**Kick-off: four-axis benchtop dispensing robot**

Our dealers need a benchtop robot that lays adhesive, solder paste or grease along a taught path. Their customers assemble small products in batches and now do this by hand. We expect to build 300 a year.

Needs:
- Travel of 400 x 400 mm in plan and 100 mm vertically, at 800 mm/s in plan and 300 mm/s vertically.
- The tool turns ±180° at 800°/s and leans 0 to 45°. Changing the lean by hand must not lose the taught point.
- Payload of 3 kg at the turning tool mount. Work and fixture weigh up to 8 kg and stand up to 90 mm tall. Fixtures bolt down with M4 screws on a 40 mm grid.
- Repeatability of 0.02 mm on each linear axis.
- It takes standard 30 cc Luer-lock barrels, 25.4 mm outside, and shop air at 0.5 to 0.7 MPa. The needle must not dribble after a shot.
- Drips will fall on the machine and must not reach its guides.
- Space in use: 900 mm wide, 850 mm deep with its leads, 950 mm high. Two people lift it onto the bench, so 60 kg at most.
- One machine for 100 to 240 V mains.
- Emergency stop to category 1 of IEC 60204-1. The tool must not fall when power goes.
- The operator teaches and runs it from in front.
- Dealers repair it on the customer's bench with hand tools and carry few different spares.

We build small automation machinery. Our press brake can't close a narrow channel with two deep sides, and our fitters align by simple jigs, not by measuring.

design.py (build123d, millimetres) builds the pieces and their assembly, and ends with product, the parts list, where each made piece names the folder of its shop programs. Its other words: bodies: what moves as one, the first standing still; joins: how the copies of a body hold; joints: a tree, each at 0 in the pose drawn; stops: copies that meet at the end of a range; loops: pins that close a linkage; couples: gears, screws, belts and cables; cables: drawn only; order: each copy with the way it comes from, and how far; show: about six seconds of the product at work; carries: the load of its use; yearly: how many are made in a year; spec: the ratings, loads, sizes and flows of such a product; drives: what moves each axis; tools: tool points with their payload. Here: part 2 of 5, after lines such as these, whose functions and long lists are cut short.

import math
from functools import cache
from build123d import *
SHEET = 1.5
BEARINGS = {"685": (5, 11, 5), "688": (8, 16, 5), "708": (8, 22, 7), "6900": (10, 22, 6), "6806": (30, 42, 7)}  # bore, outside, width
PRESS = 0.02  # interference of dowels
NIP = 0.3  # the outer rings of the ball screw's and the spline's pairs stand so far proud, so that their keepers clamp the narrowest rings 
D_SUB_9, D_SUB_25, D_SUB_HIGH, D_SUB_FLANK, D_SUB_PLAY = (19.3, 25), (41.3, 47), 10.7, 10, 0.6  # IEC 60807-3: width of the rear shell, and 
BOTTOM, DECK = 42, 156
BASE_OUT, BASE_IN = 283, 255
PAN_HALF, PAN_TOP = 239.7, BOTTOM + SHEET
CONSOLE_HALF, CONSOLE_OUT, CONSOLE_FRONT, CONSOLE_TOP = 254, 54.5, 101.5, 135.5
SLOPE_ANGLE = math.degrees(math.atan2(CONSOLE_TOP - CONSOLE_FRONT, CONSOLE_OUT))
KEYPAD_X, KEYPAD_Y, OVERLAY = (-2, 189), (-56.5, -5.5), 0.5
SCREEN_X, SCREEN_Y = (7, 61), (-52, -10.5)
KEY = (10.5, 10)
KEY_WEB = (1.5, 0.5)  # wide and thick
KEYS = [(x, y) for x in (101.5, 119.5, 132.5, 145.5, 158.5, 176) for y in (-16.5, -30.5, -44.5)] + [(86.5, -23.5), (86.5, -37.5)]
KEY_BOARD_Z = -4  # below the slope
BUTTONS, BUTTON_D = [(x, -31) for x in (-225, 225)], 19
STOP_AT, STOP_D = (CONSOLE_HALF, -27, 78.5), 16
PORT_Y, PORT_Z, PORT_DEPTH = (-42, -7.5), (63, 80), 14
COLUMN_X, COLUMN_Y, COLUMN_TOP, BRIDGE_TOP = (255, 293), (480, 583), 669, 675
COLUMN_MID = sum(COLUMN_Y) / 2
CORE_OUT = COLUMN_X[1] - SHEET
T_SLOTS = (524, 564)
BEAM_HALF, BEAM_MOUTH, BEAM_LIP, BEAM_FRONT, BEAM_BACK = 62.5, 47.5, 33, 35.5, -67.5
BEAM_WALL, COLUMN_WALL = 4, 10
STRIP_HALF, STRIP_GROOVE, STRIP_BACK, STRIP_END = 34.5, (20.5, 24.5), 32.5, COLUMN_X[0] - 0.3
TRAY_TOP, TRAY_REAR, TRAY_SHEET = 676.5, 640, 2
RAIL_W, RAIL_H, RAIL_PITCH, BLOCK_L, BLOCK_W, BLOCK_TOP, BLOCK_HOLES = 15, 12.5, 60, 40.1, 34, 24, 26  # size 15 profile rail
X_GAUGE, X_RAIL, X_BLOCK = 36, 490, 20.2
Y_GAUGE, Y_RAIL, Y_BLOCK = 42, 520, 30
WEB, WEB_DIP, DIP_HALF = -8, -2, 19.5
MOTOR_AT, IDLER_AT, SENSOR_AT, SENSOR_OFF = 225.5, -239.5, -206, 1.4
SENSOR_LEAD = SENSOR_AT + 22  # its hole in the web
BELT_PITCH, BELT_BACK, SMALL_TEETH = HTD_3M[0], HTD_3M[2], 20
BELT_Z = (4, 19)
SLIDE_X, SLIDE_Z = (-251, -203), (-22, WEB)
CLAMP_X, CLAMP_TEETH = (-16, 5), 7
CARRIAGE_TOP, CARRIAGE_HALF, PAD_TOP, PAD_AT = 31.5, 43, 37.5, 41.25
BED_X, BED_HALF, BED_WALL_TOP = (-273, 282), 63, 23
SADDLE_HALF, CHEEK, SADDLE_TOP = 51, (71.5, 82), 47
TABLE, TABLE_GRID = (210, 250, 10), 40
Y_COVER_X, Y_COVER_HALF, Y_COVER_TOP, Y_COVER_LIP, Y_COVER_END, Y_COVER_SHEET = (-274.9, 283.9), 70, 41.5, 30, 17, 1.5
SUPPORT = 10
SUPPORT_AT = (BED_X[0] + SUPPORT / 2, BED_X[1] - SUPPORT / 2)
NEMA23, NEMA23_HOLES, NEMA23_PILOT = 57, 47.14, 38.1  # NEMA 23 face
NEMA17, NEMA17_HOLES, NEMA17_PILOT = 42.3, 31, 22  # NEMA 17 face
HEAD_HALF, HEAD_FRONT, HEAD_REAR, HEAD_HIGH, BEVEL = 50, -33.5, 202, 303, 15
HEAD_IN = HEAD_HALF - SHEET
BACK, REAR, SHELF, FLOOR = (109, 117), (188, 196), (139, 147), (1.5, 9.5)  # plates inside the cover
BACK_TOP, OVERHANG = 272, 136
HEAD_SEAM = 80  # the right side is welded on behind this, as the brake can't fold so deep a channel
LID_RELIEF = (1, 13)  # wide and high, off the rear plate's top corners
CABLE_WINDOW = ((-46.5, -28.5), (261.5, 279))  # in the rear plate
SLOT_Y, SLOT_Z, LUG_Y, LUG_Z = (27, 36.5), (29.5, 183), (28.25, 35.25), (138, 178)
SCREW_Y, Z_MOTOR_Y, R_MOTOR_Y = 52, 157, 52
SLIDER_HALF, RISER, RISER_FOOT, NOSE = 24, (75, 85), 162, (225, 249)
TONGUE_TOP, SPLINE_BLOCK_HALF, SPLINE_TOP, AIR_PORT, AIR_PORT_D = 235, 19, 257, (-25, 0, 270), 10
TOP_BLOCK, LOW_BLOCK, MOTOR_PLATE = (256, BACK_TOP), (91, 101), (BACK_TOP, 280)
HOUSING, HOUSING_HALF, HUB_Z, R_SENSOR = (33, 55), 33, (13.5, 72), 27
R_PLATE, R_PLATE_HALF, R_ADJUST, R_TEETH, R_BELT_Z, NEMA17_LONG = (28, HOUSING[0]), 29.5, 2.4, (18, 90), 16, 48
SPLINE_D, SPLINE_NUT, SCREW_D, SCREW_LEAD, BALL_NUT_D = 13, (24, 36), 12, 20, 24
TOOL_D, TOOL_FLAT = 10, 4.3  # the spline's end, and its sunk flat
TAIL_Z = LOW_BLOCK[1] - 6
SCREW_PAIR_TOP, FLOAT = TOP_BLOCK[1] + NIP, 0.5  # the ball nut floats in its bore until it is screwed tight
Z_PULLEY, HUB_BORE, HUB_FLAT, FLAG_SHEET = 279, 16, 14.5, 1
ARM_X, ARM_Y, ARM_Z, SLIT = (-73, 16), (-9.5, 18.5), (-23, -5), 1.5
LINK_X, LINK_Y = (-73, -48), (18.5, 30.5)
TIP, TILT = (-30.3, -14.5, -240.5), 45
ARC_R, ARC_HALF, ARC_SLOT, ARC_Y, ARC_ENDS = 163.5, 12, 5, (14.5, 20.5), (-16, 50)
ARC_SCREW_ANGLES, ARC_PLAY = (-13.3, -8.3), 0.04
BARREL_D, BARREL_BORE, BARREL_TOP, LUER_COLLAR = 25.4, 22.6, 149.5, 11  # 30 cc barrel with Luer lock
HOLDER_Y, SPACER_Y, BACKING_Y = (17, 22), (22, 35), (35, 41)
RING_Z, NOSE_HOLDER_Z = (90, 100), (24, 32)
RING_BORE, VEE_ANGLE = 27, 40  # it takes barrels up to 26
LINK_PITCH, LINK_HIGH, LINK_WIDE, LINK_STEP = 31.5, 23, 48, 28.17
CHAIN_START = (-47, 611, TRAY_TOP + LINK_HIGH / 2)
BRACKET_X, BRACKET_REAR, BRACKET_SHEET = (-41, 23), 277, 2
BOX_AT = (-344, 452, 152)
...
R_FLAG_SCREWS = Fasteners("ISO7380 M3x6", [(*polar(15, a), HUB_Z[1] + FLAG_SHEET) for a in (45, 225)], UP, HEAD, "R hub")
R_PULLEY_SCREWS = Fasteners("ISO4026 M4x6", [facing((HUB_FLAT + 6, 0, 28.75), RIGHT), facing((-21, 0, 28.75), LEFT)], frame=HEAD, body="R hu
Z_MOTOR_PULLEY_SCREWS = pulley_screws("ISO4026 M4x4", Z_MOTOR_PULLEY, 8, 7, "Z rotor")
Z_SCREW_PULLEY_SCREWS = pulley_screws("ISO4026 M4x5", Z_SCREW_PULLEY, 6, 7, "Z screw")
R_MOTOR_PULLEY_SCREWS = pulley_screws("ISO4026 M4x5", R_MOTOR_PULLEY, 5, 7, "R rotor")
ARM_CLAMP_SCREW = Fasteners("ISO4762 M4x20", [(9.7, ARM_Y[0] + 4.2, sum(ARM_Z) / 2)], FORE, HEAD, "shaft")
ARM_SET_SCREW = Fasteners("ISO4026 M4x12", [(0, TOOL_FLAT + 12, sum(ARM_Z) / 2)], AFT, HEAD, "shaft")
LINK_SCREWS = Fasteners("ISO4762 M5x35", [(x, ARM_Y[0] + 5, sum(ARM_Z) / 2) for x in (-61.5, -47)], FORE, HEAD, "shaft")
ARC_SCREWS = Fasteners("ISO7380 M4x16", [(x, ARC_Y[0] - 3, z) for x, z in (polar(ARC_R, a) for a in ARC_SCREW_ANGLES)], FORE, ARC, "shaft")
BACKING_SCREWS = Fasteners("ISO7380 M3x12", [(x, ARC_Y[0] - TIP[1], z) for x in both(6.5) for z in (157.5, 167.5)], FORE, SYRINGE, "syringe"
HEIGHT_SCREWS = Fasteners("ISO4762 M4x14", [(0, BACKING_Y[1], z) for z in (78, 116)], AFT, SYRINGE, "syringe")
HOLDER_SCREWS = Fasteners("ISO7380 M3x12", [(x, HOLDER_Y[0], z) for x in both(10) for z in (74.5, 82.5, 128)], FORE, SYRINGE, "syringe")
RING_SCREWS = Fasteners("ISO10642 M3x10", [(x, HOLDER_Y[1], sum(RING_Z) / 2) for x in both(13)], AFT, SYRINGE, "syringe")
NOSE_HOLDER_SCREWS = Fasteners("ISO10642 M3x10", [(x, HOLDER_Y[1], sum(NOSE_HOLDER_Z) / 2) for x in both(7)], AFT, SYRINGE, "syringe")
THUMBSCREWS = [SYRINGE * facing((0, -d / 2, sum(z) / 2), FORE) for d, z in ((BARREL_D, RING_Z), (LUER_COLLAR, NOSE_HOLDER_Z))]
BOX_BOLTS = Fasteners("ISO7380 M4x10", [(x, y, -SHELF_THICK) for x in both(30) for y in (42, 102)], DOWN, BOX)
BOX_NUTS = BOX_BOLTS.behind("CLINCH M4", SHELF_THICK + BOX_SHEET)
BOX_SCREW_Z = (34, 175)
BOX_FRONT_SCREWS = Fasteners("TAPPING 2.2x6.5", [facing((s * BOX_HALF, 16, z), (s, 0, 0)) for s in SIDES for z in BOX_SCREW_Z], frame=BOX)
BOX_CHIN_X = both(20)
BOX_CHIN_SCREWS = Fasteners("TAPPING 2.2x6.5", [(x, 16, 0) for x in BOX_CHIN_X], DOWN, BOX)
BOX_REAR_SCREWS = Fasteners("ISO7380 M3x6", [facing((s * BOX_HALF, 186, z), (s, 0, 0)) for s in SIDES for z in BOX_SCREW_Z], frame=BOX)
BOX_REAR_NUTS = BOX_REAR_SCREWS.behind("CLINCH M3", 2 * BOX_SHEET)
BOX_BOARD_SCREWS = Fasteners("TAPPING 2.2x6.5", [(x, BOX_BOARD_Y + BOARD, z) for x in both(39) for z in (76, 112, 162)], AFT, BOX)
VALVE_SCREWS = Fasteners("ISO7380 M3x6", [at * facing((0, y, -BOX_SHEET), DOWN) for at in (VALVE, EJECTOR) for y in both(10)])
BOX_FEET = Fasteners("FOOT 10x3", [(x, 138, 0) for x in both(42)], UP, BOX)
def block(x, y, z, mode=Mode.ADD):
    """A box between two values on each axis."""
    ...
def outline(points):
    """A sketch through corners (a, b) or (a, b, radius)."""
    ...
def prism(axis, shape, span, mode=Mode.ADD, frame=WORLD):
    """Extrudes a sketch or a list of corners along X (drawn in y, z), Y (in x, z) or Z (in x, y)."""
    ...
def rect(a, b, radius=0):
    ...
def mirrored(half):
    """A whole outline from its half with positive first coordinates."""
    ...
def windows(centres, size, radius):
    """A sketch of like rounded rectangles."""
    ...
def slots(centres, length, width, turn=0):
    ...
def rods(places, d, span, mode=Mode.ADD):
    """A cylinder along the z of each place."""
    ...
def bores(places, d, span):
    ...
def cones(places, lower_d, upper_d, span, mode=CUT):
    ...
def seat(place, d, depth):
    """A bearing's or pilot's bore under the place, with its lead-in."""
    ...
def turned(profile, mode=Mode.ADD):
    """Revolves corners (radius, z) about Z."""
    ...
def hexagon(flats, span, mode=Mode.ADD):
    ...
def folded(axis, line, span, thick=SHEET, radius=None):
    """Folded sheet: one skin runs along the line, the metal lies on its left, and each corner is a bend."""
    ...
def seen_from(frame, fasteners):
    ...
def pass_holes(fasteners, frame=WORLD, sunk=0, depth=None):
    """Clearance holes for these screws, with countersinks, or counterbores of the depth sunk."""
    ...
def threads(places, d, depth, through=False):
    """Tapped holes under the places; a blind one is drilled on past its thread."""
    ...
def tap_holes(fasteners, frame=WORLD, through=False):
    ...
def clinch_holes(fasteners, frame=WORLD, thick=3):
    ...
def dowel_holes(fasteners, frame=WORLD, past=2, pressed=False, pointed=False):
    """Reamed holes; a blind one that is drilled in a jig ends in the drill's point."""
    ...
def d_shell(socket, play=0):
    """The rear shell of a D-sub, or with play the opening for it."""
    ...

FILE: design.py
# ---------------------------------------------------------------- console

def make_console():
    """One blank: slope, chin and both cheeks fold back from the upright front."""
    bend, slope = 2 * SHEET, math.tan(math.radians(SLOPE_ANGLE))
    knee = bend * math.tan(math.radians(45 - SLOPE_ANGLE / 2))
    drop = (SHEET + 0.2) * math.hypot(1, slope)
    edge, start = -1, -CONSOLE_OUT + bend + 0.2
    with BuildPart() as console:
        folded("X", [(edge, CONSOLE_TOP + edge * slope), (-CONSOLE_OUT, CONSOLE_FRONT), (-CONSOLE_OUT, BOTTOM), (0, BOTTOM)], both(CONSOLE_HALF - bend))
        folded("Z", [(-CONSOLE_HALF + 19, 0), (-CONSOLE_HALF, 0), (-CONSOLE_HALF, -CONSOLE_OUT), (CONSOLE_HALF, -CONSOLE_OUT), (CONSOLE_HALF, 0), (CONSOLE_HALF - 19, 0)], (BOTTOM + bend, CONSOLE_FRONT - knee))
        length = math.hypot(CONSOLE_OUT, CONSOLE_TOP - CONSOLE_FRONT)
        prism("Z", rect(both(CONSOLE_HALF), (knee + 0.2 - length, edge * math.hypot(1, slope))), (-SHEET, 0), frame=SLOPE)
        block(both(CONSOLE_HALF), (start, 0), (BOTTOM, PAN_TOP))
        for s in SIDES:
            cheek = [(start, PAN_TOP + 0.2), (-bend - 0.2, PAN_TOP + 0.2), (-bend - 0.2, CONSOLE_TOP - (bend + 0.2) * slope - drop), (start, CONSOLE_TOP + start * slope - drop)]
            prism("X", cheek, (s * CONSOLE_HALF, s * (CONSOLE_HALF - SHEET)))
        prism("Z", rect(SCREEN_X, SCREEN_Y, 0.5), (-SHEET, 0), CUT, SLOPE)
        prism("Z", windows(KEYS, (KEY[0] + 0.6, KEY[1] + 0.6), 1.3), (-SHEET, 0), CUT, SLOPE)
        bores([SLOPE * Pos(at) for at in BUTTONS], BUTTON_D + 0.2, (-SHEET, 0))
        bores([facing(STOP_AT, RIGHT)], STOP_D + 0.2, (-SHEET, 0))
        prism("X", rect(PORT_Y, PORT_Z, 0.5), (-CONSOLE_HALF, -CONSOLE_HALF + SHEET), CUT)
        prism("Z", windows({(x, 0) for x, _ in holes_in(SLOPE, KEY_STANDOFFS)}, (9, 12), 3), (BOTTOM, PAN_TOP), CUT)  # for the driver at the keypad's screws
        clinch_holes(KEY_STANDOFFS)
        clinch_holes(CONSOLE_NUTS, thick=SHEET)
        pass_holes(PORT_BOX_SCREWS)
    return console.part


def make_keypad_overlay():
    with BuildPart() as overlay:
        prism("Z", rect(KEYPAD_X, KEYPAD_Y, 1), (0, OVERLAY))
        prism("Z", rect(SCREEN_X, SCREEN_Y, 0.5), (0, OVERLAY), CUT)
        prism("Z", windows(KEYS, (KEY[0] + 0.6, KEY[1] + 0.6), 1.3), (0, OVERLAY), CUT)
    return overlay.part


def key_mat(x, y, thick, keys, size, high):
    """A silicone mat that lies on a board; each key hangs on a thin web over its switch."""
    with BuildPart() as mat:
        prism("Z", rect(x, y, 2), (0, thick))
        prism("Z", windows(keys, size, 1), (thick, high))
        prism("Z", windows(keys, (size[0] + 2 * KEY_WEB[0], size[1] + 2 * KEY_WEB[0]), 1 + KEY_WEB[0]), (0, thick - KEY_WEB[1]), CUT)
        rods([Pos(at) for at in keys], 4, (SWITCH_HIGH + 0.3, thick))
    return mat.part


def make_console_keys():
    return key_mat((78.5, 183.7), (-52, -9), -KEY_BOARD_Z - SHEET, KEYS, KEY, 1.5 - KEY_BOARD_Z)


def circuit_board(x, y, holes, d=3.2):
    with BuildPart() as board:
        prism("Z", rect(x, y, 2), (0, BOARD))
        bores([Pos(at) for at in holes], d, (0, BOARD))
    return board.part


def holes_in(frame, fasteners):
    return [(round(p.position.X, 3), round(p.position.Y, 3)) for p in seen_from(frame, fasteners)]


CONSOLE_BOARD = SLOPE * Pos(0, 0, KEY_BOARD_Z - BOARD)
CONSOLE_BOARD_SIZE = ((-3, 190.5), (-53, -9))


def make_console_board():
    return circuit_board(*CONSOLE_BOARD_SIZE, holes_in(CONSOLE_BOARD, KEY_BOARD_SCREWS))


def make_motion_board():
    w, d = (v / 2 for v in MOTION_BOARD)
    return circuit_board(both(w), both(d), grid(w - BOARD_INSET, d - BOARD_INSET))


def make_io_board():
    w, d = (v / 2 for v in IO_BOARD)
    return circuit_board(both(w), both(d), grid(w - BOARD_INSET, d - BOARD_INSET))

def make_port_box():
    """The recess in the left cheek, with the serial socket at its bottom."""
    face = -CONSOLE_HALF + SHEET
    with BuildPart() as box:
        block((face, face + PORT_DEPTH + 5), (PORT_Y[0] - 2.5, PORT_Y[1] + 2.5), (PAN_TOP, PORT_Z[1] + 3))
        prism("X", rect(PORT_Y, PORT_Z, 3), (face, face + PORT_DEPTH), CUT)  # round corners
        prism("Z", d_shell(D_SUB_9, D_SUB_PLAY), (-6, 0), CUT, PORT_SOCKET)
        tap_holes(PORT_SOCKET_SCREWS, through=True)
        tap_holes(PORT_BOX_SCREWS)
    return box.part


# ---------------------------------------------------------------- X and Y axes

BED_SECTION = mirrored([(DIP_HALF, WEB_DIP), (DIP_HALF, 0), (Y_GAUGE + RAIL_W / 2, 0), (Y_GAUGE + RAIL_W / 2, 1), (60, 1), (60, BED_WALL_TOP), (BED_HALF, BED_WALL_TOP),
                        (BED_HALF, 9.5), (77, 9.5), (77, 5), (BED_HALF, 5), (BED_HALF, -38), (52, -38), (52, WEB)])
BEAM_SECTION = mirrored([(DIP_HALF, WEB_DIP), (DIP_HALF, 0), (X_GAUGE + RAIL_W / 2, 0), (X_GAUGE + RAIL_W / 2, 1), (56, 1), (56, BEAM_LIP), (BEAM_MOUTH, BEAM_LIP),
                         (BEAM_MOUTH, BEAM_FRONT), (BEAM_HALF, BEAM_FRONT), (BEAM_HALF, BEAM_BACK)])
BEAM_HOLLOW = mirrored([(42.5, WEB), (42.5, -24), (58.5, -24), (58.5, -52), (42.5, -52), (42.5, BEAM_BACK + BEAM_WALL)])
BEAM_WINDOWS = [((186, 262), both(31)), ((-262, -168), both(22)), ((-162, -116), (6, 38))]  # motor, tensioner and cables


def drive_holes(axis):
    """What the motor, the tensioner and the home sensor need in the web."""
    bores([Pos(MOTOR_AT, 0)], NEMA23_PILOT + 0.1, (WEB, 0))
    prism("Z", slots([(IDLER_AT, 0)], 6, 8.4), (WEB, 0), CUT)
    bores([Pos(SENSOR_LEAD, SENSOR_OFF)], 8, (WEB, 0))
    for screws in (MOTOR_SCREWS, SLIDE_SCREWS, SENSOR_SCREWS):
        tap_holes(screws[axis], AXES[axis], through=True)


def make_y_bed():
    """An extruded trough that stands up through the deck; the rails lie against its shoulders."""
    with BuildPart() as bed:
        prism("X", BED_SECTION, BED_X)
        drive_holes("Y")
        tap_holes(Y_RAIL_SCREWS, Y_AXIS, through=True)
        pass_holes(SUPPORT_SCREWS, Y_AXIS)
        tap_holes(FRONT_BOLTS, Y_AXIS)
        tap_holes(REAR_BOLTS, Y_AXIS)
        dowel_holes(FRONT_DOWELS, Y_AXIS, pressed=True, pointed=True)
        dowel_holes(REAR_DOWELS, Y_AXIS, pressed=True, pointed=True)
    return bed.part


def make_beam():
    """An extruded box with an open mouth in front for the rails and the belt."""
    length = both(COLUMN_X[0])
    with BuildPart() as beam:
        prism("X", BEAM_SECTION, length)
        prism("X", BEAM_HOLLOW, length, CUT)
        for window in BEAM_WINDOWS:
            prism("Z", rect(*window, 6), (BEAM_BACK, BEAM_BACK + BEAM_WALL), CUT)
        drive_holes("X")
        bores([p for p in seen_from(X_AXIS, X_BLOCK_SCREWS) if abs(p.position.Y) > BEAM_MOUTH], 8.5, (0, 10))  # key access behind the parked head
        tap_holes(X_RAIL_SCREWS, X_AXIS, through=True)
        tap_holes(STRIP_SCREWS, X_AXIS, through=True)
        tap_holes(BEAM_BOLTS, X_AXIS)
        tap_holes(TRAY_SCREWS, X_AXIS)
        dowel_holes(BEAM_DOWELS, X_AXIS, pressed=True, pointed=True)
    return beam.part


def make_tension_slide():
    with BuildPart() as slide:
        block(SLIDE_X, both(15), SLIDE_Z)
        bores([Pos(IDLER_AT, 0)], 8, SLIDE_Z)
        cones([Pos(IDLER_AT, 0, WEB)], 8, 9, (-0.5, 0))
        prism("Z", slots(holes_in(X_AXIS, SLIDE_SCREWS["X"]), 5, CLEARANCE[4]), SLIDE_Z, CUT)
        tap_holes(TENSION_SCREWS["X"], X_AXIS)
    return slide.part


IDLER_Z = (BELT_Z[0] - 1.5, BELT_Z[1] + 1.5)
CLIP_AT, CLIP_GROOVE = IDLER_Z[1] + 0.2, (4, 0.75)  # DIN 6799
POST_D = 6


def make_idler_pin():
    low, top, r = SLIDE_Z[0], IDLER_Z[1] + 2.2, journal("685") / 2
    with BuildPart() as pin:
        turned([(0, low), (3.5, low), (4.015, low + 0.5), (4.015, 0), (3.4, 0), (3.4, IDLER_Z[0]), (r, IDLER_Z[0]), (r, top - 0.4), (r - 0.4, top), (0, top)])
        turned(rect((CLIP_GROOVE[0] / 2, 3), (CLIP_AT, CLIP_AT + CLIP_GROOVE[1])), CUT)
    return pin.part


def make_clamp_block():
    with BuildPart() as clamp:
        block(CLAMP_X, CLAMP_Y, (WEB_DIP + 0.8, BLOCK_TOP))
        pass_holes(CLAMP_SCREWS["X"], CARRIAGE)
        tap_holes(CLAMP_BOLTS["X"], CARRIAGE)
    return clamp.part


def make_clamp_cap():
    """Its grooves take the belt's teeth, and its fin is the flag for the home sensor."""
    face, low, top = -tip_radius(SMALL_TEETH), WEB_DIP + 0.8, BLOCK_TOP - 0.5
    with BuildPart() as cap:
        prism("X", [(face, low), (-5.5, low), (-5.5, 15), (SENSOR_OFF - 0.75, 15), (SENSOR_OFF - 0.75, 5), (SENSOR_OFF + 0.75, 5), (SENSOR_OFF + 0.75, top), (face, top)], CLAMP_X)
        grooves = [(CLAMP_X[0] + (k + 0.5) * BELT_PITCH, sum(BELT_Z) / 2) for k in range(CLAMP_TEETH)]
        prism("Y", slots(grooves, BELT_Z[1] - BELT_Z[0] - 0.8, 2, 90), (face, face + 1.25), CUT)
        threads(seen_from(CARRIAGE, CLAMP_SCREWS["X"]), CLAMP_SCREWS["X"].d, 22, through=True)
    return cap.part


def make_carriage():
    """It runs behind the cover strip; four pads reach out above and below it to the head."""
    with BuildPart() as carriage:
        block(both(CARRIAGE_HALF), both(54), (BLOCK_TOP, CARRIAGE_TOP))
        for i in SIDES:
            for j in SIDES:
                block((i * 26, i * CARRIAGE_HALF), (j * (PAD_AT - 5.25), j * (PAD_AT + 5.25)), (CARRIAGE_TOP, PAD_TOP))
        bores([Pos(math.copysign(CARRIAGE_HALF, x), y) for x, y, _ in POSTS], POST_D + 4, (BLOCK_TOP, CARRIAGE_TOP))  # it clears the posts when it runs into the buffers
        pass_holes(X_BLOCK_SCREWS, CARRIAGE, sunk=4.2)
        pass_holes(CLAMP_BOLTS["X"], CARRIAGE, sunk=3.3)
        threads(seen_from(CARRIAGE, HEAD_BOLTS), 5, 24, through=True)
        dowel_holes(HEAD_DOWELS, CARRIAGE, past=8, pressed=True)
    return carriage.part


def make_saddle():
    """It passes under the lips of the Y cover and rises on both sides to the table."""
    neck = Y_COVER_LIP - 1
    with BuildPart() as saddle:
        prism("X", mirrored([(CHEEK[1], BLOCK_TOP), (CHEEK[1], SADDLE_TOP), (CHEEK[0], SADDLE_TOP), (CHEEK[0], neck), (63, neck), (63, CARRIAGE_TOP)]), both(SADDLE_HALF))
        pass_holes(Y_BLOCK_SCREWS, SADDLE, sunk=4.2)
        pass_holes(CLAMP_BOLTS["Y"], SADDLE, sunk=3.3)
        tap_holes(TABLE_SCREWS, SADDLE)
        dowel_holes(TABLE_DOWELS, SADDLE, pressed=True)
    return saddle.part


TABLE_AT = SADDLE * Pos(0, 0, SADDLE_TOP)


def make_table():
    with BuildPart() as table:
        Box(*TABLE, align=(Align.CENTER, Align.CENTER, Align.MIN))
        with GridLocations(TABLE_GRID, TABLE_GRID, 5, 6):
            Hole(2, 2 * TABLE[2])  # M4 for the fixtures
        threads([facing(((k - 1.5) * TABLE_GRID, s * TABLE[1] / 2, TABLE[2] / 2), (0, s, 0)) for k in range(4) for s in SIDES], 4, 10)
        pass_holes(TABLE_SCREWS, TABLE_AT, sunk=5.2)
        dowel_holes(TABLE_DOWELS, TABLE_AT)
    return table.part


def make_cover_support():
    wide, step = Y_COVER_HALF - Y_COVER_SHEET, Y_GAUGE + RAIL_W / 2 - 0.3
    with BuildPart() as support:
        prism("X", mirrored([(step, 0), (step, BED_WALL_TOP + 0.5, 6), (BED_HALF, BED_WALL_TOP + 0.5), (wide, Y_COVER_LIP), (wide, Y_COVER_TOP - 2 * Y_COVER_SHEET - 0.2)]), both(SUPPORT / 2))
        tap_holes(SUPPORT_SCREWS, SUPPORTS[0])
        tap_holes(Y_COVER_SCREWS, SUPPORTS[0])
    return support.part


SUPPORTS = [Y_AXIS * Pos(x, 0, 0) for x in SUPPORT_AT]


def make_y_cover():
    """Brushed stainless, with a short lip down each side and a deep one at each end; the rear one is as narrow as the bed."""
    t, (front, rear), half, top = Y_COVER_SHEET, Y_COVER_X, Y_COVER_HALF, Y_COVER_TOP
    with BuildPart() as cover:
        folded("X", [(half, Y_COVER_LIP), (half, top), (-half, top), (-half, Y_COVER_LIP)], (front + 2 * t, rear - 2 * t), t)
        folded("Y", [(rear, Y_COVER_END), (rear, top), (front, top), (front, Y_COVER_END)], both(half - 2 * t), t)
        for x in ((front, front + t), (rear - t, rear)):
            block(x, both(half), (Y_COVER_END, top - 2 * t - 0.2))
        for s in SIDES:
            block((rear - t, rear), (s * BED_HALF, s * half), (Y_COVER_END, Y_COVER_LIP), CUT)
        pass_holes(Y_COVER_SCREWS, Y_AXIS)
    return cover.part


STRIP_SECTION = mirrored([(STRIP_HALF, STRIP_BACK), (STRIP_HALF, BEAM_FRONT), (STRIP_GROOVE[1], BEAM_FRONT), (STRIP_GROOVE[1] - 0.5, BEAM_FRONT - 0.7),
                          (STRIP_GROOVE[0] + 0.5, BEAM_FRONT - 0.7), (STRIP_GROOVE[0], BEAM_FRONT)])


def make_x_cover():
    with BuildPart() as strip:
        prism("X", STRIP_SECTION, both(STRIP_END))
        pass_holes(STRIP_SCREWS, X_AXIS)
    return strip.part


def make_post():
    with BuildPart() as post:
        turned(rect((CLEARANCE[3] / 2, POST_D / 2), (0, STRIP_BACK)))
    return post.part


# ---------------------------------------------------------------- bridge

COVER_PLAY = 0.4  # for the folding and the coat
CORE_Y = (COLUMN_Y[0] + SHEET + COVER_PLAY, COLUMN_Y[1] - SHEET - COVER_PLAY)
HOLLOW_Y = (COLUMN_Y[0] + 4.5, COLUMN_Y[1] - 4.5)
COLUMN_SECTION = [
    (COLUMN_X[0], CORE_Y[0]), (CORE_OUT - 1, CORE_Y[0]), (CORE_OUT, CORE_Y[0] + 1), (CORE_OUT, CORE_Y[1] - 1), (CORE_OUT - 1, CORE_Y[1]), (COLUMN_X[0], CORE_Y[1]),
    *[(COLUMN_X[0] + x, y + dy) for y in T_SLOTS[::-1] for x, dy in ((0, 2.5), (2, 2.5), (2, 4.5), (6.5, 4.5), (6.5, -4.5), (2, -4.5), (2, -2.5), (0, -2.5))]]
COLUMN_HOLLOW = [(260, HOLLOW_Y[0]), (BASE_OUT, HOLLOW_Y[0]), (BASE_OUT, HOLLOW_Y[1]), (COLUMN_X[0] + COLUMN_WALL, HOLLOW_Y[1]), (COLUMN_X[0] + COLUMN_WALL, 515), (260, 510)]
COLUMN_WINDOW = ((538, 578), (595, 648))  # the cables cross into the beam


def make_column(side):
    """A hollow extrusion that stands on the side rail; its outer wall runs on down as a lap."""
    with BuildPart() as column:
        prism("Z", [(side * x, y) for x, y in COLUMN_SECTION], (BOTTOM, COLUMN_TOP))
        prism("Z", [(side * x, y) for x, y in COLUMN_HOLLOW], (BOTTOM, COLUMN_TOP), CUT)
        block((side * COLUMN_X[0], side * BASE_OUT), COLUMN_Y, (BOTTOM, DECK), CUT)
        pass_holes(LAP_BOLTS)
        pass_holes(BEAM_BOLTS, sunk=30)
        dowel_holes(BEAM_DOWELS, past=4)
        tap_holes(CAP_SCREWS)
        for screws in (COLUMN_COVER_SCREWS, SHELF_SCREWS, SKIRT_SCREWS):
            tap_holes(screws, through=True)
        threads([facing((side * CORE_OUT, p.position.Y, p.position.Z), (side, 0, 0)) for p in CLIP_SCREWS.places], 4, 10, through=True)
        if side < 0:
            pass_holes(TENSION_SCREWS["X"])
            bores(TENSION_SCREWS["X"].places, 12, (0, 30))  # for a socket
            prism("X", rect(*COLUMN_WINDOW, 5), (-COLUMN_X[0], -COLUMN_X[0] - COLUMN_WALL), CUT)
    return column.part


def make_left_column():
    return make_column(-1)


def make_right_column():
    return make_column(1)


COLUMN_PLACES = [Pos(s * COLUMN_X[1], COLUMN_MID, 0) * Rot(0, 0, 90 - 90 * s) for s in SIDES]


def make_column_cover():
    """It hides the column's bolts, and is cut back where it passes the side of the base."""
    half, wide = (COLUMN_Y[1] - COLUMN_Y[0]) / 2, COLUMN_X[1] - COLUMN_X[0]
    with BuildPart() as cover:
        folded("Z", [(-wide, -half), (0, -half), (0, half), (-wide, half)], (BOTTOM, COLUMN_TOP))
        block((-wide, BASE_OUT + 0.2 - COLUMN_X[1]), both(half), (BOTTOM, DECK + 0.2), CUT)
        for screws in (COLUMN_COVER_SCREWS, CLIP_SCREWS, SKIRT_SCREWS):
            pass_holes(screws, COLUMN_PLACES[1])
    return cover.part


def make_column_cap():
    half = (COLUMN_Y[1] - COLUMN_Y[0]) / 2
    with BuildPart() as cap:
        prism("Z", [(COLUMN_X[0] - COLUMN_X[1], -half), (0, -half, 3), (0, half, 3), (COLUMN_X[0] - COLUMN_X[1], half)], (COLUMN_TOP, BRIDGE_TOP))
        pass_holes(CAP_SCREWS, COLUMN_PLACES[1])
    return cap.part


TRAY_HOLES = [(X_AXIS * Pos(-139, 22, BEAM_BACK - TRAY_SHEET), (42, 28)), (Pos(-126.5, CHAIN_START[1], TRAY_TOP - TRAY_SHEET), (77, 36))]  # the cables' way


def make_chain_tray():
    """It closes the back of the beam and carries the lower run of the chain."""
    back = COLUMN_Y[1]
    with BuildPart() as tray:
        folded("X", [(TRAY_REAR, TRAY_TOP), (back, TRAY_TOP), (back, BRIDGE_TOP - 2 * BEAM_HALF + 2)], both(COLUMN_X[0] - 1), TRAY_SHEET)
        for place, size in TRAY_HOLES:
            prism("Z", windows([(0, 0)], size, 6), (0, TRAY_SHEET), CUT, place)
        pass_holes(TRAY_SCREWS)
        bores(SLIDE_SCREWS["X"].places, 8, (0, 50))  # for the key at the tensioner
        clinch_holes(ANCHOR_NUTS)
    return tray.part


def make_chain_bracket():
    low = BRACKET_TOP - BRACKET_SHEET
    with BuildPart() as bracket:
        folded("X", [(REAR[1] + BRACKET_SHEET, 236), (REAR[1] + BRACKET_SHEET, low), (BRACKET_REAR, low), (BRACKET_REAR, BRACKET_TOP + LINK_HIGH + 0.5)], BRACKET_X, BRACKET_SHEET)
        bores([facing((sum(BRACKET_X) / 2 + x, BRACKET_REAR, 271), AFT) for x in both(12)], 4, both(BRACKET_SHEET))  # for a cable tie
        pass_holes(BRACKET_SCREWS, HEAD)
        clinch_holes(CHAIN_END_NUTS, HEAD)
    return bracket.part


# ---------------------------------------------------------------- head

def head_plan(play, rear):
    """The inside of the cover, seen from above, with so much play in front."""
    front, bevel = HEAD_FRONT + SHEET + play, BEVEL - SHEET * (2 - math.sqrt(2))
    return mirrored([(HEAD_IN - bevel, front, 2), (HEAD_IN, front + bevel, 2), (HEAD_IN, rear)])


BEAM_NOTCH = [(BACK[1], 0), (HEAD_REAR, 0), (HEAD_REAR, 163), (REAR[1], 163), (REAR[1], OVERHANG), (BACK[0] + 1.5, OVERHANG), (BACK[0] + 1.5, 73), (BACK[1], 73)]


def make_head_cover():
    with BuildPart() as cover:
        folded("Z", [(-HEAD_HALF, HEAD_REAR), (-HEAD_HALF, HEAD_FRONT + BEVEL), (BEVEL - HEAD_HALF, HEAD_FRONT), (HEAD_HALF - BEVEL, HEAD_FRONT),
                     (HEAD_HALF, HEAD_FRONT + BEVEL), (HEAD_HALF, HEAD_SEAM)], (0, HEAD_HIGH))
        prism("X", BEAM_NOTCH, both(HEAD_HALF), CUT)
        prism("X", rect(SLOT_Y, SLOT_Z, 2), (-HEAD_HALF, -HEAD_IN), CUT)
        pass_holes(COVER_SCREWS, HEAD)
    return cover.part


def make_head_side():
    """Like the lid, it is TIG welded to the cover and ground flush."""
    with BuildPart() as side:
        block((HEAD_IN, HEAD_HALF), (HEAD_SEAM, HEAD_REAR), (0, HEAD_HIGH))
        prism("X", BEAM_NOTCH, both(HEAD_HALF), CUT)
        pass_holes(COVER_SCREWS, HEAD)
    return side.part


def make_head_lid():
    with BuildPart() as lid:
        prism("Z", head_plan(0, HEAD_REAR), (HEAD_HIGH - SHEET, HEAD_HIGH))
    return lid.part


def make_back_plate():
    with BuildPart() as plate:
        block(both(HEAD_IN), BACK, (FLOOR[1], BACK_TOP))
        prism("Y", windows([(x, 176) for x in both(35)], (18, 28), 5), BACK, CUT)  # leads to the R motor and the sensors
        for screws in (HOUSING_SCREWS, LOW_BLOCK_SCREWS, TOP_BLOCK_SCREWS):
            pass_holes(screws, HEAD, sunk=4.2)
        pass_holes(HEAD_BOLTS, HEAD)
        pass_holes(HEAD_SHELF_SCREWS, HEAD)
        dowel_holes(HEAD_DOWELS, HEAD, past=4)
        for pins in (Z_RAIL_PINS, HOUSING_DOWELS, TOP_BLOCK_DOWELS):
            dowel_holes(pins, HEAD, pressed=True)
        tap_holes(Z_RAIL_SCREWS, HEAD, through=True)
        tap_holes(Z_SENSOR_SCREWS, HEAD, through=True)
        for screws in (FLOOR_SCREWS, MOTOR_PLATE_SCREWS, COVER_SCREWS):
            tap_holes(screws, HEAD)
    return plate.part


WIPER = (20, 4)


def make_head_floor():
    with BuildPart() as floor:
        prism("Z", head_plan(COVER_PLAY, BACK[1]), FLOOR)
        prism("Z", rect(both(35), (20, 100), 6), (FLOOR[0] + 3, FLOOR[1]), CUT)
        seat(Pos(0, 0, FLOOR[1]), *WIPER)
        bores([WORLD], SPLINE_D + 1, FLOOR)
        pass_holes(FLOOR_SCREWS, HEAD)
        tap_holes(COVER_SCREWS, HEAD)
    return floor.part


def make_head_shelf():
    with BuildPart() as shelf:
        block(both(HEAD_IN), (BACK[1], REAR[0]), SHELF)
        for screws in (HEAD_SHELF_SCREWS, REAR_PLATE_SCREWS, COVER_SCREWS):
            tap_holes(screws, HEAD)
        tap_holes(JUNCTION_SCREWS, HEAD, through=True)
    return shelf.part


def make_head_rear_plate():
    """It narrows at the top, where the welded lid keeps the cover's sides from springing."""
    top = HEAD_HIGH - SHEET - 0.3
    with BuildPart() as plate:
        prism("Y", mirrored([(HEAD_IN, SHELF[0]), (HEAD_IN, top - LID_RELIEF[1]), (HEAD_IN - LID_RELIEF[0], top)]), REAR)
        prism("Y", rect(both(35), (155, 232), 6), (REAR[0], REAR[1] - 2.5), CUT)
        prism("Y", rect(*CABLE_WINDOW, 3), REAR, CUT)
        pass_holes(REAR_PLATE_SCREWS, HEAD)
        pass_holes(Z_TENSION_SCREWS, HEAD)
        tap_holes(BRACKET_SCREWS, HEAD, through=True)
        tap_holes(COVER_SCREWS, HEAD)
    return plate.part


def make_z_motor_plate():
    """Two screws from behind draw it back to tighten the belt, and two in its slots lock it."""
    with BuildPart() as plate:
        prism("Z", rect(both(30), (BACK[0] - 4, REAR[0] - 2), 2), MOTOR_PLATE)
        seat(facing((0, Z_MOTOR_Y, MOTOR_PLATE[0]), DOWN), NEMA23_PILOT + 0.1, 8)
        prism("Z", slots(holes_in(HEAD, MOTOR_PLATE_SCREWS), 4, CLEARANCE[4], 90), MOTOR_PLATE, CUT)
        tap_holes(Z_MOTOR_SCREWS, HEAD, through=True)
        tap_holes(Z_TENSION_SCREWS, HEAD)
    return plate.part


def make_z_top_block():
    """The fixed end of the ball screw: a pair of angular-contact bearings back to back, which the lock nut preloads."""
    with BuildPart() as top:
        prism("Z", mirrored([(SLIDER_HALF, SCREW_Y - 17, 6), (SLIDER_HALF, 80, 12), (36, 95), (36, BACK[0])]), TOP_BLOCK)
        seat(Pos(0, SCREW_Y, TOP_BLOCK[1]), housing_bore("708"), 2 * BEARINGS["708"][2] - NIP)
        bores([Pos(0, SCREW_Y)], 19, TOP_BLOCK)
        tap_holes(SCREW_KEEPER_SCREWS, HEAD)
        tap_holes(TOP_BLOCK_SCREWS, HEAD)
        dowel_holes(TOP_BLOCK_DOWELS, HEAD, pointed=True)
    return top.part


def make_screw_keeper():
    """It clamps the outer rings of the ball screw's pair."""
    z = (SCREW_PAIR_TOP, SCREW_PAIR_TOP + BRACKET_SHEET)
    with BuildPart() as keeper:
        prism("Z", windows([(0, SCREW_Y)], (40, 32), 5), z)
        bores([Pos(0, SCREW_Y)], 18, z)
        pass_holes(SCREW_KEEPER_SCREWS, HEAD)
    return keeper.part


def make_z_low_block():
    """Its two legs stand either side of the slider's way. The tail bearing is free to slide in its seat."""
    with BuildPart() as low:
        prism("Z", mirrored([(16, SCREW_Y - 14), (35, SCREW_Y + 5), (35, BACK[0]), (26, BACK[0]), (26, RISER[0] - 2, 5)]), LOW_BLOCK)
        seat(Pos(0, SCREW_Y, LOW_BLOCK[1]), housing_bore("688"), LOW_BLOCK[1] - TAIL_Z + 1)
        bores([Pos(0, SCREW_Y)], SCREW_D + 1, LOW_BLOCK)
        tap_holes(LOW_BLOCK_SCREWS, HEAD)
    return low.part


def make_z_riser():
    with BuildPart() as riser:
        block(both(SLIDER_HALF), RISER, (RISER_FOOT, NOSE[1]))
        pass_holes(Z_BLOCK_SCREWS, HEAD, sunk=4.5)
        pass_holes(NOSE_SCREWS, HEAD, sunk=4.5)
        tap_holes(Z_FLAG_SCREWS, HEAD)
        for pins in (NOSE_DOWELS, RISER_PINS):
            dowel_holes(pins, HEAD, past=5, pressed=True)
    return riser.part

def make_z_nose():
    """It carries the ball nut, and on its forked tongue the spline block. Both find their own place before they are screwed tight."""
    half = SPLINE_BLOCK_HALF
    with BuildPart() as nose:
        prism("Z", mirrored([(SLIDER_HALF, -half, 6), (SLIDER_HALF, RISER[0])]), NOSE)
        block(both(SLIDER_HALF), (-half, half + 2), (TONGUE_TOP, NOSE[1]), CUT)
        prism("Z", slots([(0, -half)], 2 * half, SPLINE_D + 2, 90), NOSE, CUT)
        seat(facing((0, SCREW_Y, NOSE[0]), DOWN), BALL_NUT_D + FLOAT, NOSE[1] - NOSE[0])
        for screws in (BALL_NUT_SCREWS, NOSE_SCREWS, HANGER_SCREWS):
            tap_holes(screws, HEAD)
        tap_holes(SPLINE_BLOCK_SCREWS, HEAD, through=True)
        dowel_holes(NOSE_DOWELS, HEAD, pointed=True)
    return nose.part


def make_spline_block():
    """It holds the two bearings at the top of the spline."""
    z = (TONGUE_TOP, NOSE[1] - NIP)
    with BuildPart() as housing:
        prism("Z", rect(both(SPLINE_BLOCK_HALF), both(SPLINE_BLOCK_HALF), 4), z)
        seat(Pos(0, 0, z[1]), housing_bore("6900"), 2 * BEARINGS["6900"][2] - NIP)
        bores([WORLD], 19, z)
        pass_holes(SPLINE_BLOCK_SCREWS, HEAD)
    return housing.part


def make_spline_keeper():
    """It clamps the outer rings of the spline's pair, and its fork stops the air elbow from turning with the shaft."""
    half, low, fork, top = SPLINE_BLOCK_HALF - 0.5, NOSE[1], AIR_PORT[0] + 3.5, AIR_PORT[2] + 4
    with BuildPart() as keeper:
        prism("Z", rect(both(half), both(half), 3), (low, low + SHEET))
        folded("Y", [(fork, top), (fork, low), (3 - half, low)], both(9))
        prism("X", slots([(0, top)], 2 * (top - AIR_PORT[2]), AIR_PORT_D + 0.3, 90), (fork, fork + SHEET), CUT)
        bores([WORLD], 19.5, (low, low + SHEET))
        pass_holes(SPLINE_BLOCK_SCREWS, HEAD)
    return keeper.part


def make_z_flag():
    with BuildPart() as flag:
        prism("X", rect((RISER[0], BACK[0] - 7), (228, 248), 1), (SLIDER_HALF, SLIDER_HALF + FLAG_SHEET))
        pass_holes(Z_FLAG_SCREWS, HEAD)
    return flag.part


def make_z_hanger():
    with BuildPart() as hanger:
        prism("Y", [(-44, LUG_Z[0]), (-35, LUG_Z[0]), (-35, NOSE[0], 5), (-SLIDER_HALF, NOSE[0]), (-SLIDER_HALF, NOSE[1]), (-44, NOSE[1])], LUG_Y)
        pass_holes(HANGER_SCREWS, HEAD)
        tap_holes(LUG_SCREWS, HEAD, through=True)
    return hanger.part


def make_z_lug():
    """It rides in the slot of the cover, for accessories that lift but do not turn."""
    with BuildPart() as lug:
        block((-HEAD_HALF - 3, -44), LUG_Y, LUG_Z)
        pass_holes(LUG_SCREWS, HEAD, sunk=3)
    return lug.part


def make_r_housing():
    """The motor stands in its window, on a plate underneath."""
    with BuildPart() as housing:
        prism("Z", mirrored([(HOUSING_HALF, -30, 8), (HOUSING_HALF, BACK[0])]), HOUSING)
        prism("Z", windows([(0, R_MOTOR_Y)], (NEMA17 + 1.2, NEMA17 + R_ADJUST + 0.8), 4), HOUSING, CUT)
        prism("Z", rect(both(HOUSING_HALF - 8), (RISER[0] + 4, BACK[0] - 14), 4), (HOUSING[0], HOUSING[1] - 5), CUT)
        seat(Pos(0, 0, HOUSING[1]), housing_bore("6806"), 20)
        bores([WORLD], 39, HOUSING)
        for screws in (HUB_KEEPERS, R_SENSOR_SCREWS, R_PLATE_SCREWS, HOUSING_SCREWS):
            tap_holes(screws, HEAD)
        dowel_holes(HOUSING_DOWELS, HEAD, pointed=True)
    return housing.part


def make_r_motor_plate():
    """It slides in its slots to tighten the belt; the four screws that lock it stand well outside the belt's runs."""
    with BuildPart() as plate:
        prism("Z", rect(both(R_PLATE_HALF), (R_MOTOR_Y - 22, R_MOTOR_Y + 26), 3), R_PLATE)
        seat(Pos(0, R_MOTOR_Y, R_PLATE[1]), NEMA17_PILOT + 0.1, R_PLATE[1] - R_PLATE[0])
        prism("Z", slots(holes_in(HEAD, R_PLATE_SCREWS), R_ADJUST, CLEARANCE[4], 90), R_PLATE, CUT)
        pass_holes(R_MOTOR_SCREWS, HEAD, sunk=3)
    return plate.part


def make_r_hub():
    """It holds the spline nut, and runs in the two 6806 bearings."""
    (low, top), shoulder, r = HUB_Z, HOUSING[1], journal("6806") / 2
    with BuildPart() as hub:
        turned([(HUB_BORE / 2, low), (r - 0.5, low), (r, low + 0.5), (r, shoulder), (16.8, shoulder), (16.8, shoulder + 1), (18, shoulder + 1), (18, top), (HUB_BORE / 2, top)])
        seat(Pos(0, 0, top), SPLINE_NUT[0] + PRESS, SPLINE_NUT[1])
        block((HUB_FLAT, 16), both(5), (25, 32.5), CUT)  # for the pulley's set screw
        threads(seen_from(HEAD, HUB_SET_SCREWS), 4, 8, through=True)
        tap_holes(R_FLAG_SCREWS, HEAD)
    return hub.part


def make_r_spacer():
    with BuildPart() as spacer:
        turned(rect((19, 20.95), (0, 6)))
    return spacer.part


def make_r_flag():
    """It keeps the spline nut in the hub, and its tab passes through the two sensors."""
    top = HUB_Z[1] + FLAG_SHEET
    with BuildPart() as flag:
        turned(rect((8, 19), (HUB_Z[1], top)))
        folded("Y", [(R_SENSOR + 0.5, HOUSING[1] + 7), (R_SENSOR + 0.5, top), (15, top)], both(2.5), FLAG_SHEET)
        pass_holes(R_FLAG_SCREWS, HEAD)
    return flag.part


# ---------------------------------------------------------------- tool

def arc_band(inner, outer, angles):
    """A sketch of part of a ring round the needle's tip."""
    (a, b), middle = angles, sum(angles) / 2
    with BuildSketch() as band:
        with BuildLine():
            for r in (inner, outer):
                ThreePointArc(polar(r, a), polar(r, middle), polar(r, b))
            for end in angles:
                Line(polar(inner, end), polar(outer, end))
        make_face()
    return band.sketch


def make_tool_arm():
    """It is pushed up to the spline's shoulder and drawn shut; a set screw in the sunk flat clocks it and keeps it from dropping."""
    with BuildPart() as arm:
        block(ARM_X, ARM_Y, ARM_Z)
        seat(Pos(0, 0, ARM_Z[1]), TOOL_D, ARM_Z[1] - ARM_Z[0])
        block((0, ARM_X[1]), both(SLIT / 2), ARM_Z, CUT)
        threads([facing((0, ARM_Y[1], sum(ARM_Z) / 2), AFT)], ARM_SET_SCREW.d, ARM_Y[1] - TOOL_FLAT, through=True)
        tap_holes(ARM_CLAMP_SCREW, HEAD, through=True)
        pass_holes(ARM_CLAMP_SCREW, HEAD, sunk=4.2, depth=5)
        pass_holes(LINK_SCREWS, HEAD, sunk=5)
    return arm.part


def make_drop_link():
    """The arc slides in the curved groove at its foot."""
    (left, right), (low, top) = LINK_X, ARM_Z
    with BuildPart() as link:
        prism("Y", [(left, top), (-41, top), (-41, low), (right, low, 4), (right, -93.5), (left, -99)], LINK_Y)
        prism("Y", arc_band(ARC_R - ARC_HALF - ARC_PLAY / 2, ARC_R + ARC_HALF + ARC_PLAY / 2, (-25, 0)), ARC_Y, CUT, HEAD.inverse() * ARC)
        tap_holes(LINK_SCREWS, HEAD, through=True)
        tap_holes(ARC_SCREWS, HEAD, through=True)
    return link.part


def make_arc():
    spare = math.degrees((ARC_SLOT - 4) / 2 / ARC_R)
    a, b = ARC_SCREW_ANGLES[0] + spare, ARC_SCREW_ANGLES[1] + TILT - spare
    with BuildSketch() as slot:
        with BuildLine(mode=Mode.PRIVATE) as middle:
            ThreePointArc(polar(ARC_R, a), polar(ARC_R, (a + b) / 2), polar(ARC_R, b))
        SlotArc(middle.edge(), ARC_SLOT)
    with BuildPart() as arc:
        prism("Y", arc_band(ARC_R - ARC_HALF, ARC_R + ARC_HALF, ARC_ENDS), ARC_Y)
        prism("Y", slot.sketch, ARC_Y, CUT)
        pass_holes(BACKING_SCREWS, ARC)
    return arc.part


def make_arc_clamp():
    y = (ARC_Y[0] - 3, ARC_Y[0])
    with BuildPart() as clamp:
        prism("Y", arc_band(ARC_R - 10, ARC_R + 10, (-25, 0)), y)
        block([x - TIP[0] for x in LINK_X], y, (0, 200), Mode.INTERSECT)
        pass_holes(ARC_SCREWS, ARC)
    return clamp.part


def make_backing_plate():
    """Its two slots set the needle on the centre of the arc."""
    with BuildPart() as plate:
        prism("Y", mirrored([(20, 57), (20, 144), (17, 147, 5), (17, 172)]), BACKING_Y)  # narrower behind the arc, where it comes up to the drop link
        threads([facing((-20, sum(BACKING_Y) / 2, z), LEFT) for z in (99, 108)], 3, 6)  # for a hose clip
        prism("Y", slots([(0, p.position.Z) for p in seen_from(SYRINGE, HEIGHT_SCREWS)], 8, CLEARANCE[4], 90), BACKING_Y, CUT)
        tap_holes(BACKING_SCREWS, SYRINGE, through=True)
    return plate.part


def make_holder_block():
    with BuildPart() as spacer:
        block(both(14.5), SPACER_Y, (62, 144))
        threads(seen_from(SYRINGE, HOLDER_SCREWS), 3, 20, through=True)
        threads(seen_from(SYRINGE, HEIGHT_SCREWS), 4, 20, through=True)
    return spacer.part


def make_holder_plate():
    low = NOSE_HOLDER_Z[0] - 1
    with BuildPart() as plate:
        block(both(18), HOLDER_Y, (low, 138))
        prism("Y", [(11.5, low), (18, low), (18, 42.5), (11.5, 36, 6)], HOLDER_Y, CUT)  # clears the purge cup's rim at the end of the stroke
        for screws in (HOLDER_SCREWS, RING_SCREWS, NOSE_HOLDER_SCREWS):
            pass_holes(screws, SYRINGE)
    return plate.part


def make_ring_holder():
    """The thumbscrew pushes the barrel into a V, whose two flats set it on the needle's line."""
    back, span = HOLDER_Y[0], (RING_Z[0] - 4, RING_Z[1])
    with BuildSketch() as bore:
        Circle(RING_BORE / 2)
        with PolarLocations(BARREL_D / 2, 2, 90 - VEE_ANGLE, 4 * VEE_ANGLE):
            Rectangle(5, 20, align=(Align.MIN, Align.CENTER), mode=CUT)
        fillet([v for v in bore.vertices() if v.Y > 1], 8)
    with BuildPart() as ring:
        prism("Z", mirrored([(15, -19), (20.5, -13.5), (20.5, back)]), RING_Z)
        rods([WORLD], 32, (span[0], RING_Z[0]))
        prism("Z", bore.sketch, span, CUT)
        cones([WORLD], BARREL_D, RING_BORE + 1, (RING_Z[1] - (RING_BORE + 1 - BARREL_D) / 2, RING_Z[1]))
        threads([SYRINGE.inverse() * THUMBSCREWS[0] * Pos(0, 0, 8)], 4, 10, through=True)
        threads([facing((-12, -19, sum(RING_Z) / 2), FORE)], 3, 5)
        tap_holes(RING_SCREWS, SYRINGE)
    return ring.part


def make_nose_holder():
    with BuildPart() as nose:
        prism("Z", mirrored([(5.5, -11.5), (14, 8), (14, HOLDER_Y[0])]), NOSE_HOLDER_Z)
        seat(Pos(0, 0, NOSE_HOLDER_Z[1]), LUER_COLLAR + 0.2, 8)
        prism("Z", slots([(0, 11.5)], 16, 6), (NOSE_HOLDER_Z[0], NOSE_HOLDER_Z[0] + 1), CUT)
        threads([SYRINGE.inverse() * THUMBSCREWS[1] * Pos(0, 0, 8)], 4, 10, through=True)
        tap_holes(NOSE_HOLDER_SCREWS, SYRINGE)
    return nose.part


THUMB_THREAD, THUMB_COLLAR, THUMB_HEAD, THUMB_D = 9, 11.5, 18, 10.5


def make_thumbscrew():
    r = THUMB_D / 2
    with BuildPart() as screw:
        turned([(0, 0), (1.5, 0), (2, 0.5), (2, THUMB_THREAD), (3.5, THUMB_THREAD), (3.5, THUMB_COLLAR), (r, THUMB_COLLAR), (r, THUMB_HEAD - 0.5), (r - 0.5, THUMB_HEAD), (0, THUMB_HEAD)])
    return screw.part


# ---------------------------------------------------------------- dispense controller, cup and pendant clip

def make_controller_front(drilled=True):
    """A moulded face with rounded corners, and a lip behind it that the case is screwed to. The holes in the lip are drilled."""
    inner, high, rim, pad = BOX_HALF - BOX_SHEET, BOX_HIGH - BOX_SHEET, 2, (7, 4.8)
    pads = windows([(x, z) for x in both(inner - rim) for z in BOX_SCREW_Z], pad, 1.2) + windows([(x, BOX_SHEET + rim) for x in BOX_CHIN_X], pad[::-1], 1.2)  # for the screws
    with BuildPart() as front:
        extrude(Plane.XZ.offset(-BOX_FACE) * outline(rect(both(BOX_HALF), (0, BOX_HIGH), BOX_R)), BOX_FACE, taper=DRAFT)
        fillet(front.faces().sort_by(Axis.Y)[0].edges(), 2)
        extrude(Plane((0, BOX_FACE, 0), x_dir=LEFT, z_dir=AFT) * outline(rect(both(inner), (BOX_SHEET, high), BOX_R)), BOX_LIP - BOX_FACE, taper=DRAFT)
        hollow = outline(rect(both(inner - rim), (BOX_SHEET + rim, high - rim), 3)) - pads
        extrude(Plane.XZ.offset(-BOX_LIP) * hollow, BOX_LIP - BOX_WALL, taper=DRAFT, mode=CUT)
        for s in SIDES:
            block((s * 38.6, s * 39.4), (0, 0.6), (0, BOX_HIGH), CUT)  # seams of the face panel
        block(both(39), (0, 0.6), (22.6, 23.4), CUT)
        cones(seen_from(BOX, BOX_BOARD_SCREWS), 5.3, 5, (BOX_WALL - BOX_BOARD_Y - BOARD, -BOARD), Mode.ADD)
        prism("Y", rect(BOX_SCREEN_X, BOX_SCREEN_Z, 0.5), (0, BOX_WALL), CUT)
        prism("Y", windows(BOX_KEYS, (BOX_KEY[0] + 0.8, BOX_KEY[1] + 0.8), 1.4), (0, BOX_WALL), CUT)
        bores([on_face(COUPLER_AT)], 12.4, (-BOX_WALL, 0))
        bores([on_face(KNOB_AT)], 20.4, (-BOX_WALL, 0))
        for screws in (BOX_BOARD_SCREWS, BOX_FRONT_SCREWS, BOX_CHIN_SCREWS) if drilled else (BOX_BOARD_SCREWS,):
            bores(seen_from(BOX, screws), BOX_PILOT, (-screws.length - 1, 0))
    return front.part


def on_face(at):
    return facing((at[0], 0, at[1]), FORE, RIGHT)


BOX_BOARD = BOX * facing((0, BOX_BOARD_Y + BOARD, 0), FORE, RIGHT)
BOX_BOARD_SIZE = (both(43), (68, 169))


def make_controller_bezel():
    with BuildPart() as bezel:
        prism("Z", rect(BOX_BEZEL_X, BOX_BEZEL_Z, 1), (0, OVERLAY))
        prism("Z", rect(BOX_SCREEN_X, BOX_SCREEN_Z, 0.5), (0, OVERLAY), CUT)
    return bezel.part


def make_controller_keys():
    return key_mat(both(36), (69.5, 104.5), BOX_BOARD_Y - BOX_WALL, BOX_KEYS, BOX_KEY, BOX_BOARD_Y + 1)


def make_dispenser_board():
    return circuit_board(*BOX_BOARD_SIZE, holes_in(BOX_BOARD, BOX_BOARD_SCREWS), 2.7)


def make_controller_chassis():
    t, inner = BOX_SHEET, BOX_HALF - BOX_SHEET
    with BuildPart() as chassis:
        folded("X", [(BOX_FACE + 0.2, 0), (BOX_DEEP, 0), (BOX_DEEP, BOX_HIGH - t - 1.5)], both(inner - 2 * t), t)
        folded("Z", [(inner, BOX_DEEP - 18), (inner, BOX_DEEP), (-inner, BOX_DEEP), (-inner, BOX_DEEP - 18)], (8, BOX_HIGH - 8), t)
        block(both(inner), (BOX_FACE + 0.2, BOX_DEEP - 2 * t - 0.2), (0, t))
        bores([BOX.inverse() * at for at in (BOX_INLET, BOX_OUTLET, BOX_THROTTLE, BOX_SOCKET)], 12.2, (-t, 0))
        clinch_holes(BOX_NUTS, BOX)
        clinch_holes(BOX_REAR_NUTS, BOX, t)
        pass_holes(BOX_CHIN_SCREWS, BOX)
        pass_holes(VALVE_SCREWS, BOX)
    return chassis.part


def make_controller_cover():
    with BuildPart() as cover:
        folded("Y", [(BOX_HALF, BOX_SEAM), (BOX_HALF, BOX_HIGH), (-BOX_HALF, BOX_HIGH), (-BOX_HALF, 0)], (BOX_FACE + 0.2, BOX_DEEP), BOX_SHEET, BOX_R - BOX_SHEET)
        pass_holes(BOX_FRONT_SCREWS, BOX)
        pass_holes(BOX_REAR_SCREWS, BOX)
    return cover.part


def make_controller_side():
    """It is TIG welded to the cover and ground flush."""
    with BuildPart() as side:
        block((BOX_HALF - BOX_SHEET, BOX_HALF), (BOX_FACE + 0.2, BOX_DEEP), (0, BOX_SEAM))
        pass_holes(BOX_FRONT_SCREWS, BOX)
        pass_holes(BOX_REAR_SCREWS, BOX)
    return side.part


SHELF_SECTION = [(SHELF_X, BOX_AT[2] - SHELF_THICK), (-COLUMN_X[1] - SHELF_LEG, BOX_AT[2] - SHELF_THICK), (-COLUMN_X[1] - SHELF_LEG, 130), (-COLUMN_X[1], 130), (-COLUMN_X[1], BOX_AT[2]), (SHELF_X, BOX_AT[2])]


def make_controller_bracket():
    with BuildPart() as bracket:
        prism("Y", SHELF_SECTION, SHELF_Y)
        pass_holes(SHELF_SCREWS)
        pass_holes(BOX_BOLTS)
    return bracket.part


def cup_radius(z):
    return CUP_FOOT_R + (CUP_MOUTH_R - CUP_FOOT_R) * z / CUP_HIGH


def make_cup():
    t = CUP_SHEET
    with BuildPart() as cup:
        turned([(0, 0), (CUP_FOOT_R, 0, 3), (cup_radius(CUP_HIGH - t), CUP_HIGH - t, 1), (CUP_RIM_R, CUP_HIGH - t), (CUP_RIM_R, CUP_HIGH),
                (CUP_MOUTH_R - t, CUP_HIGH, 1 + t), (cup_radius(t) - t, t, 3 - t), (0, t)])
    return cup.part


def make_cup_stand():
    """The cup hangs in its hole; two magnets hold it to the steel deck."""
    half, low, top = STAND[1] / 2, MAGNET[2], STAND[2]
    with BuildPart() as stand:
        folded("X", [(half - 12, low), (half, low), (half, top), (-half, top), (-half, low), (12 - half, low)], both(STAND[0] / 2))
        bores([WORLD], 2 * cup_radius(top - low), (top - SHEET, top))
    return stand.part


def make_pendant_clip():
    """The pendant drops in from above and hangs by its shoulders. Each arm is slit: the upper finger hooks round, the lower one steadies."""
    t, back, mid = BRACKET_SHEET, COLUMN_X[1], sum(CLIP_Z) / 2
    half, front = PENDANT_GRIP + 0.6 + t, PENDANT_X[1] + 1.5 + t
    across = (COLUMN_MID - half, COLUMN_MID + half)
    with BuildPart() as clip:
        folded("Z", [(front, across[1] - 14), (front, across[1]), (back, across[1]), (back, across[0]), (front, across[0]), (front, across[0] + 14)], CLIP_Z, t)
        block((back + 4 * t, front), across, (mid - t / 2, mid + t / 2), CUT)
        block((front - 2 * t, front), across, (CLIP_Z[0], mid), CUT)
        pass_holes(CLIP_SCREWS)
    return clip.part


# ---------------------------------------------------------------- bought parts

CAP_HEAD = {2.5: (4.5, 2), 3: (5.5, 2.5), 4: (7, 3), 5: (8.5, 4), 6: (10, 5)}
BUTTON_HEAD = {2.5: (4.7, 1.5), 3: (5.7, 2), 4: (7.6, 2.5), 5: (9.5, 3)}
NUT = {3: (5.5, 2.4), 4: (7, 3.2)}
CLINCH = {3: (6.3, 1.5), 4: (7.9, 2)}
JACK_POST, JACK_THREAD = (4.75, 4.8), (2.85, 4)  # D-sub screw lock: flats and height of its post, and the 4-40 UNC thread for the plug's screw

@cache
def make_standard(size):
    """Screws, nuts, pins and buffers to their standards."""
    sample = next(s for s in Fasteners.sets if s.size == size)
    kind, d, length = sample.kind, sample.d, sample.length
    r, shank = d / 2, [(0, -length), (0.4 * d, -length), (d / 2, 0.1 * d - length)]
    with BuildPart() as part:
        if kind == "ISO4762":
            head, key = CAP_HEAD[d]
            turned(shank + [(r, 0), (head / 2, 0), (head / 2, 0.9 * d), (0.45 * head, d), (0, d)])
            hexagon(key, (0.45 * d, d), CUT)
        elif kind == "ISO7380":
            head, key = BUTTON_HEAD[d]
            turned(shank + [(r, 0), (head / 2, 0), (head / 2, 0.08 * d), (0.45 * head, 0.22 * d), (0.22 * head, 0.55 * d), (0, 0.55 * d)])
            hexagon(key, (0.2 * d, d), CUT)
        elif kind == "ISO10642":
            turned(shank + [(r, -0.62 * d), (1.12 * d, 0), (0, 0)])
            hexagon(0.63 * d, (-0.44 * d, 0), CUT)
        elif kind == "ISO4026":
            turned(shank + [(r, 0), (0, 0)])
            hexagon(r, (-0.39 * length, 0), CUT)
        elif kind == "TAPPING":
            turned([(0, -length), (0.1 * d, -length), (r, 0.8 * d - length), (r, 0), (0.95 * d, 0), (0.95 * d, 0.48 * d), (0.63 * d, 0.83 * d), (0, 0.83 * d)])
        elif kind == "ISO4017":
            turned(shank + [(r, 0), (0, 0)])
            hexagon(NUT[d][0], (0, 0.7 * d))
        elif kind == "SCREWLOCK":
            (flats, high), (thread, deep) = JACK_POST, JACK_THREAD
            turned(shank + [(r, 0), (0, 0)])
            hexagon(flats, (0, high))
            bores([WORLD], thread, (high - deep, high))
        elif kind == "ISO4032":
            hexagon(NUT[d][0], (0, NUT[d][1]))
            bores([WORLD], d, (0, NUT[d][1]))
        elif kind == "CLINCH":
            head, high = CLINCH[d]
            turned([(r, -0.9), (SHANK[d] / 2, -0.9), (SHANK[d] / 2, 0), (head / 2, 0), (head / 2, high), (r, high)])
        elif kind == "STANDOFF":
            turned(rect((r, SHANK[d] / 2), (0, length)))
        elif kind == "FOOT":
            turned([(0, -length), (0.42 * d, -length), (r, 0), (0, 0)])
        else:
            turned([(0, 0), (r, 0), (r, length - 0.4), (r - 0.4, length), (0, length)])
    return part.part


def standard(size):
    return [place * make_standard(size) for s in Fasteners.sets if s.size == size for place in s.places]
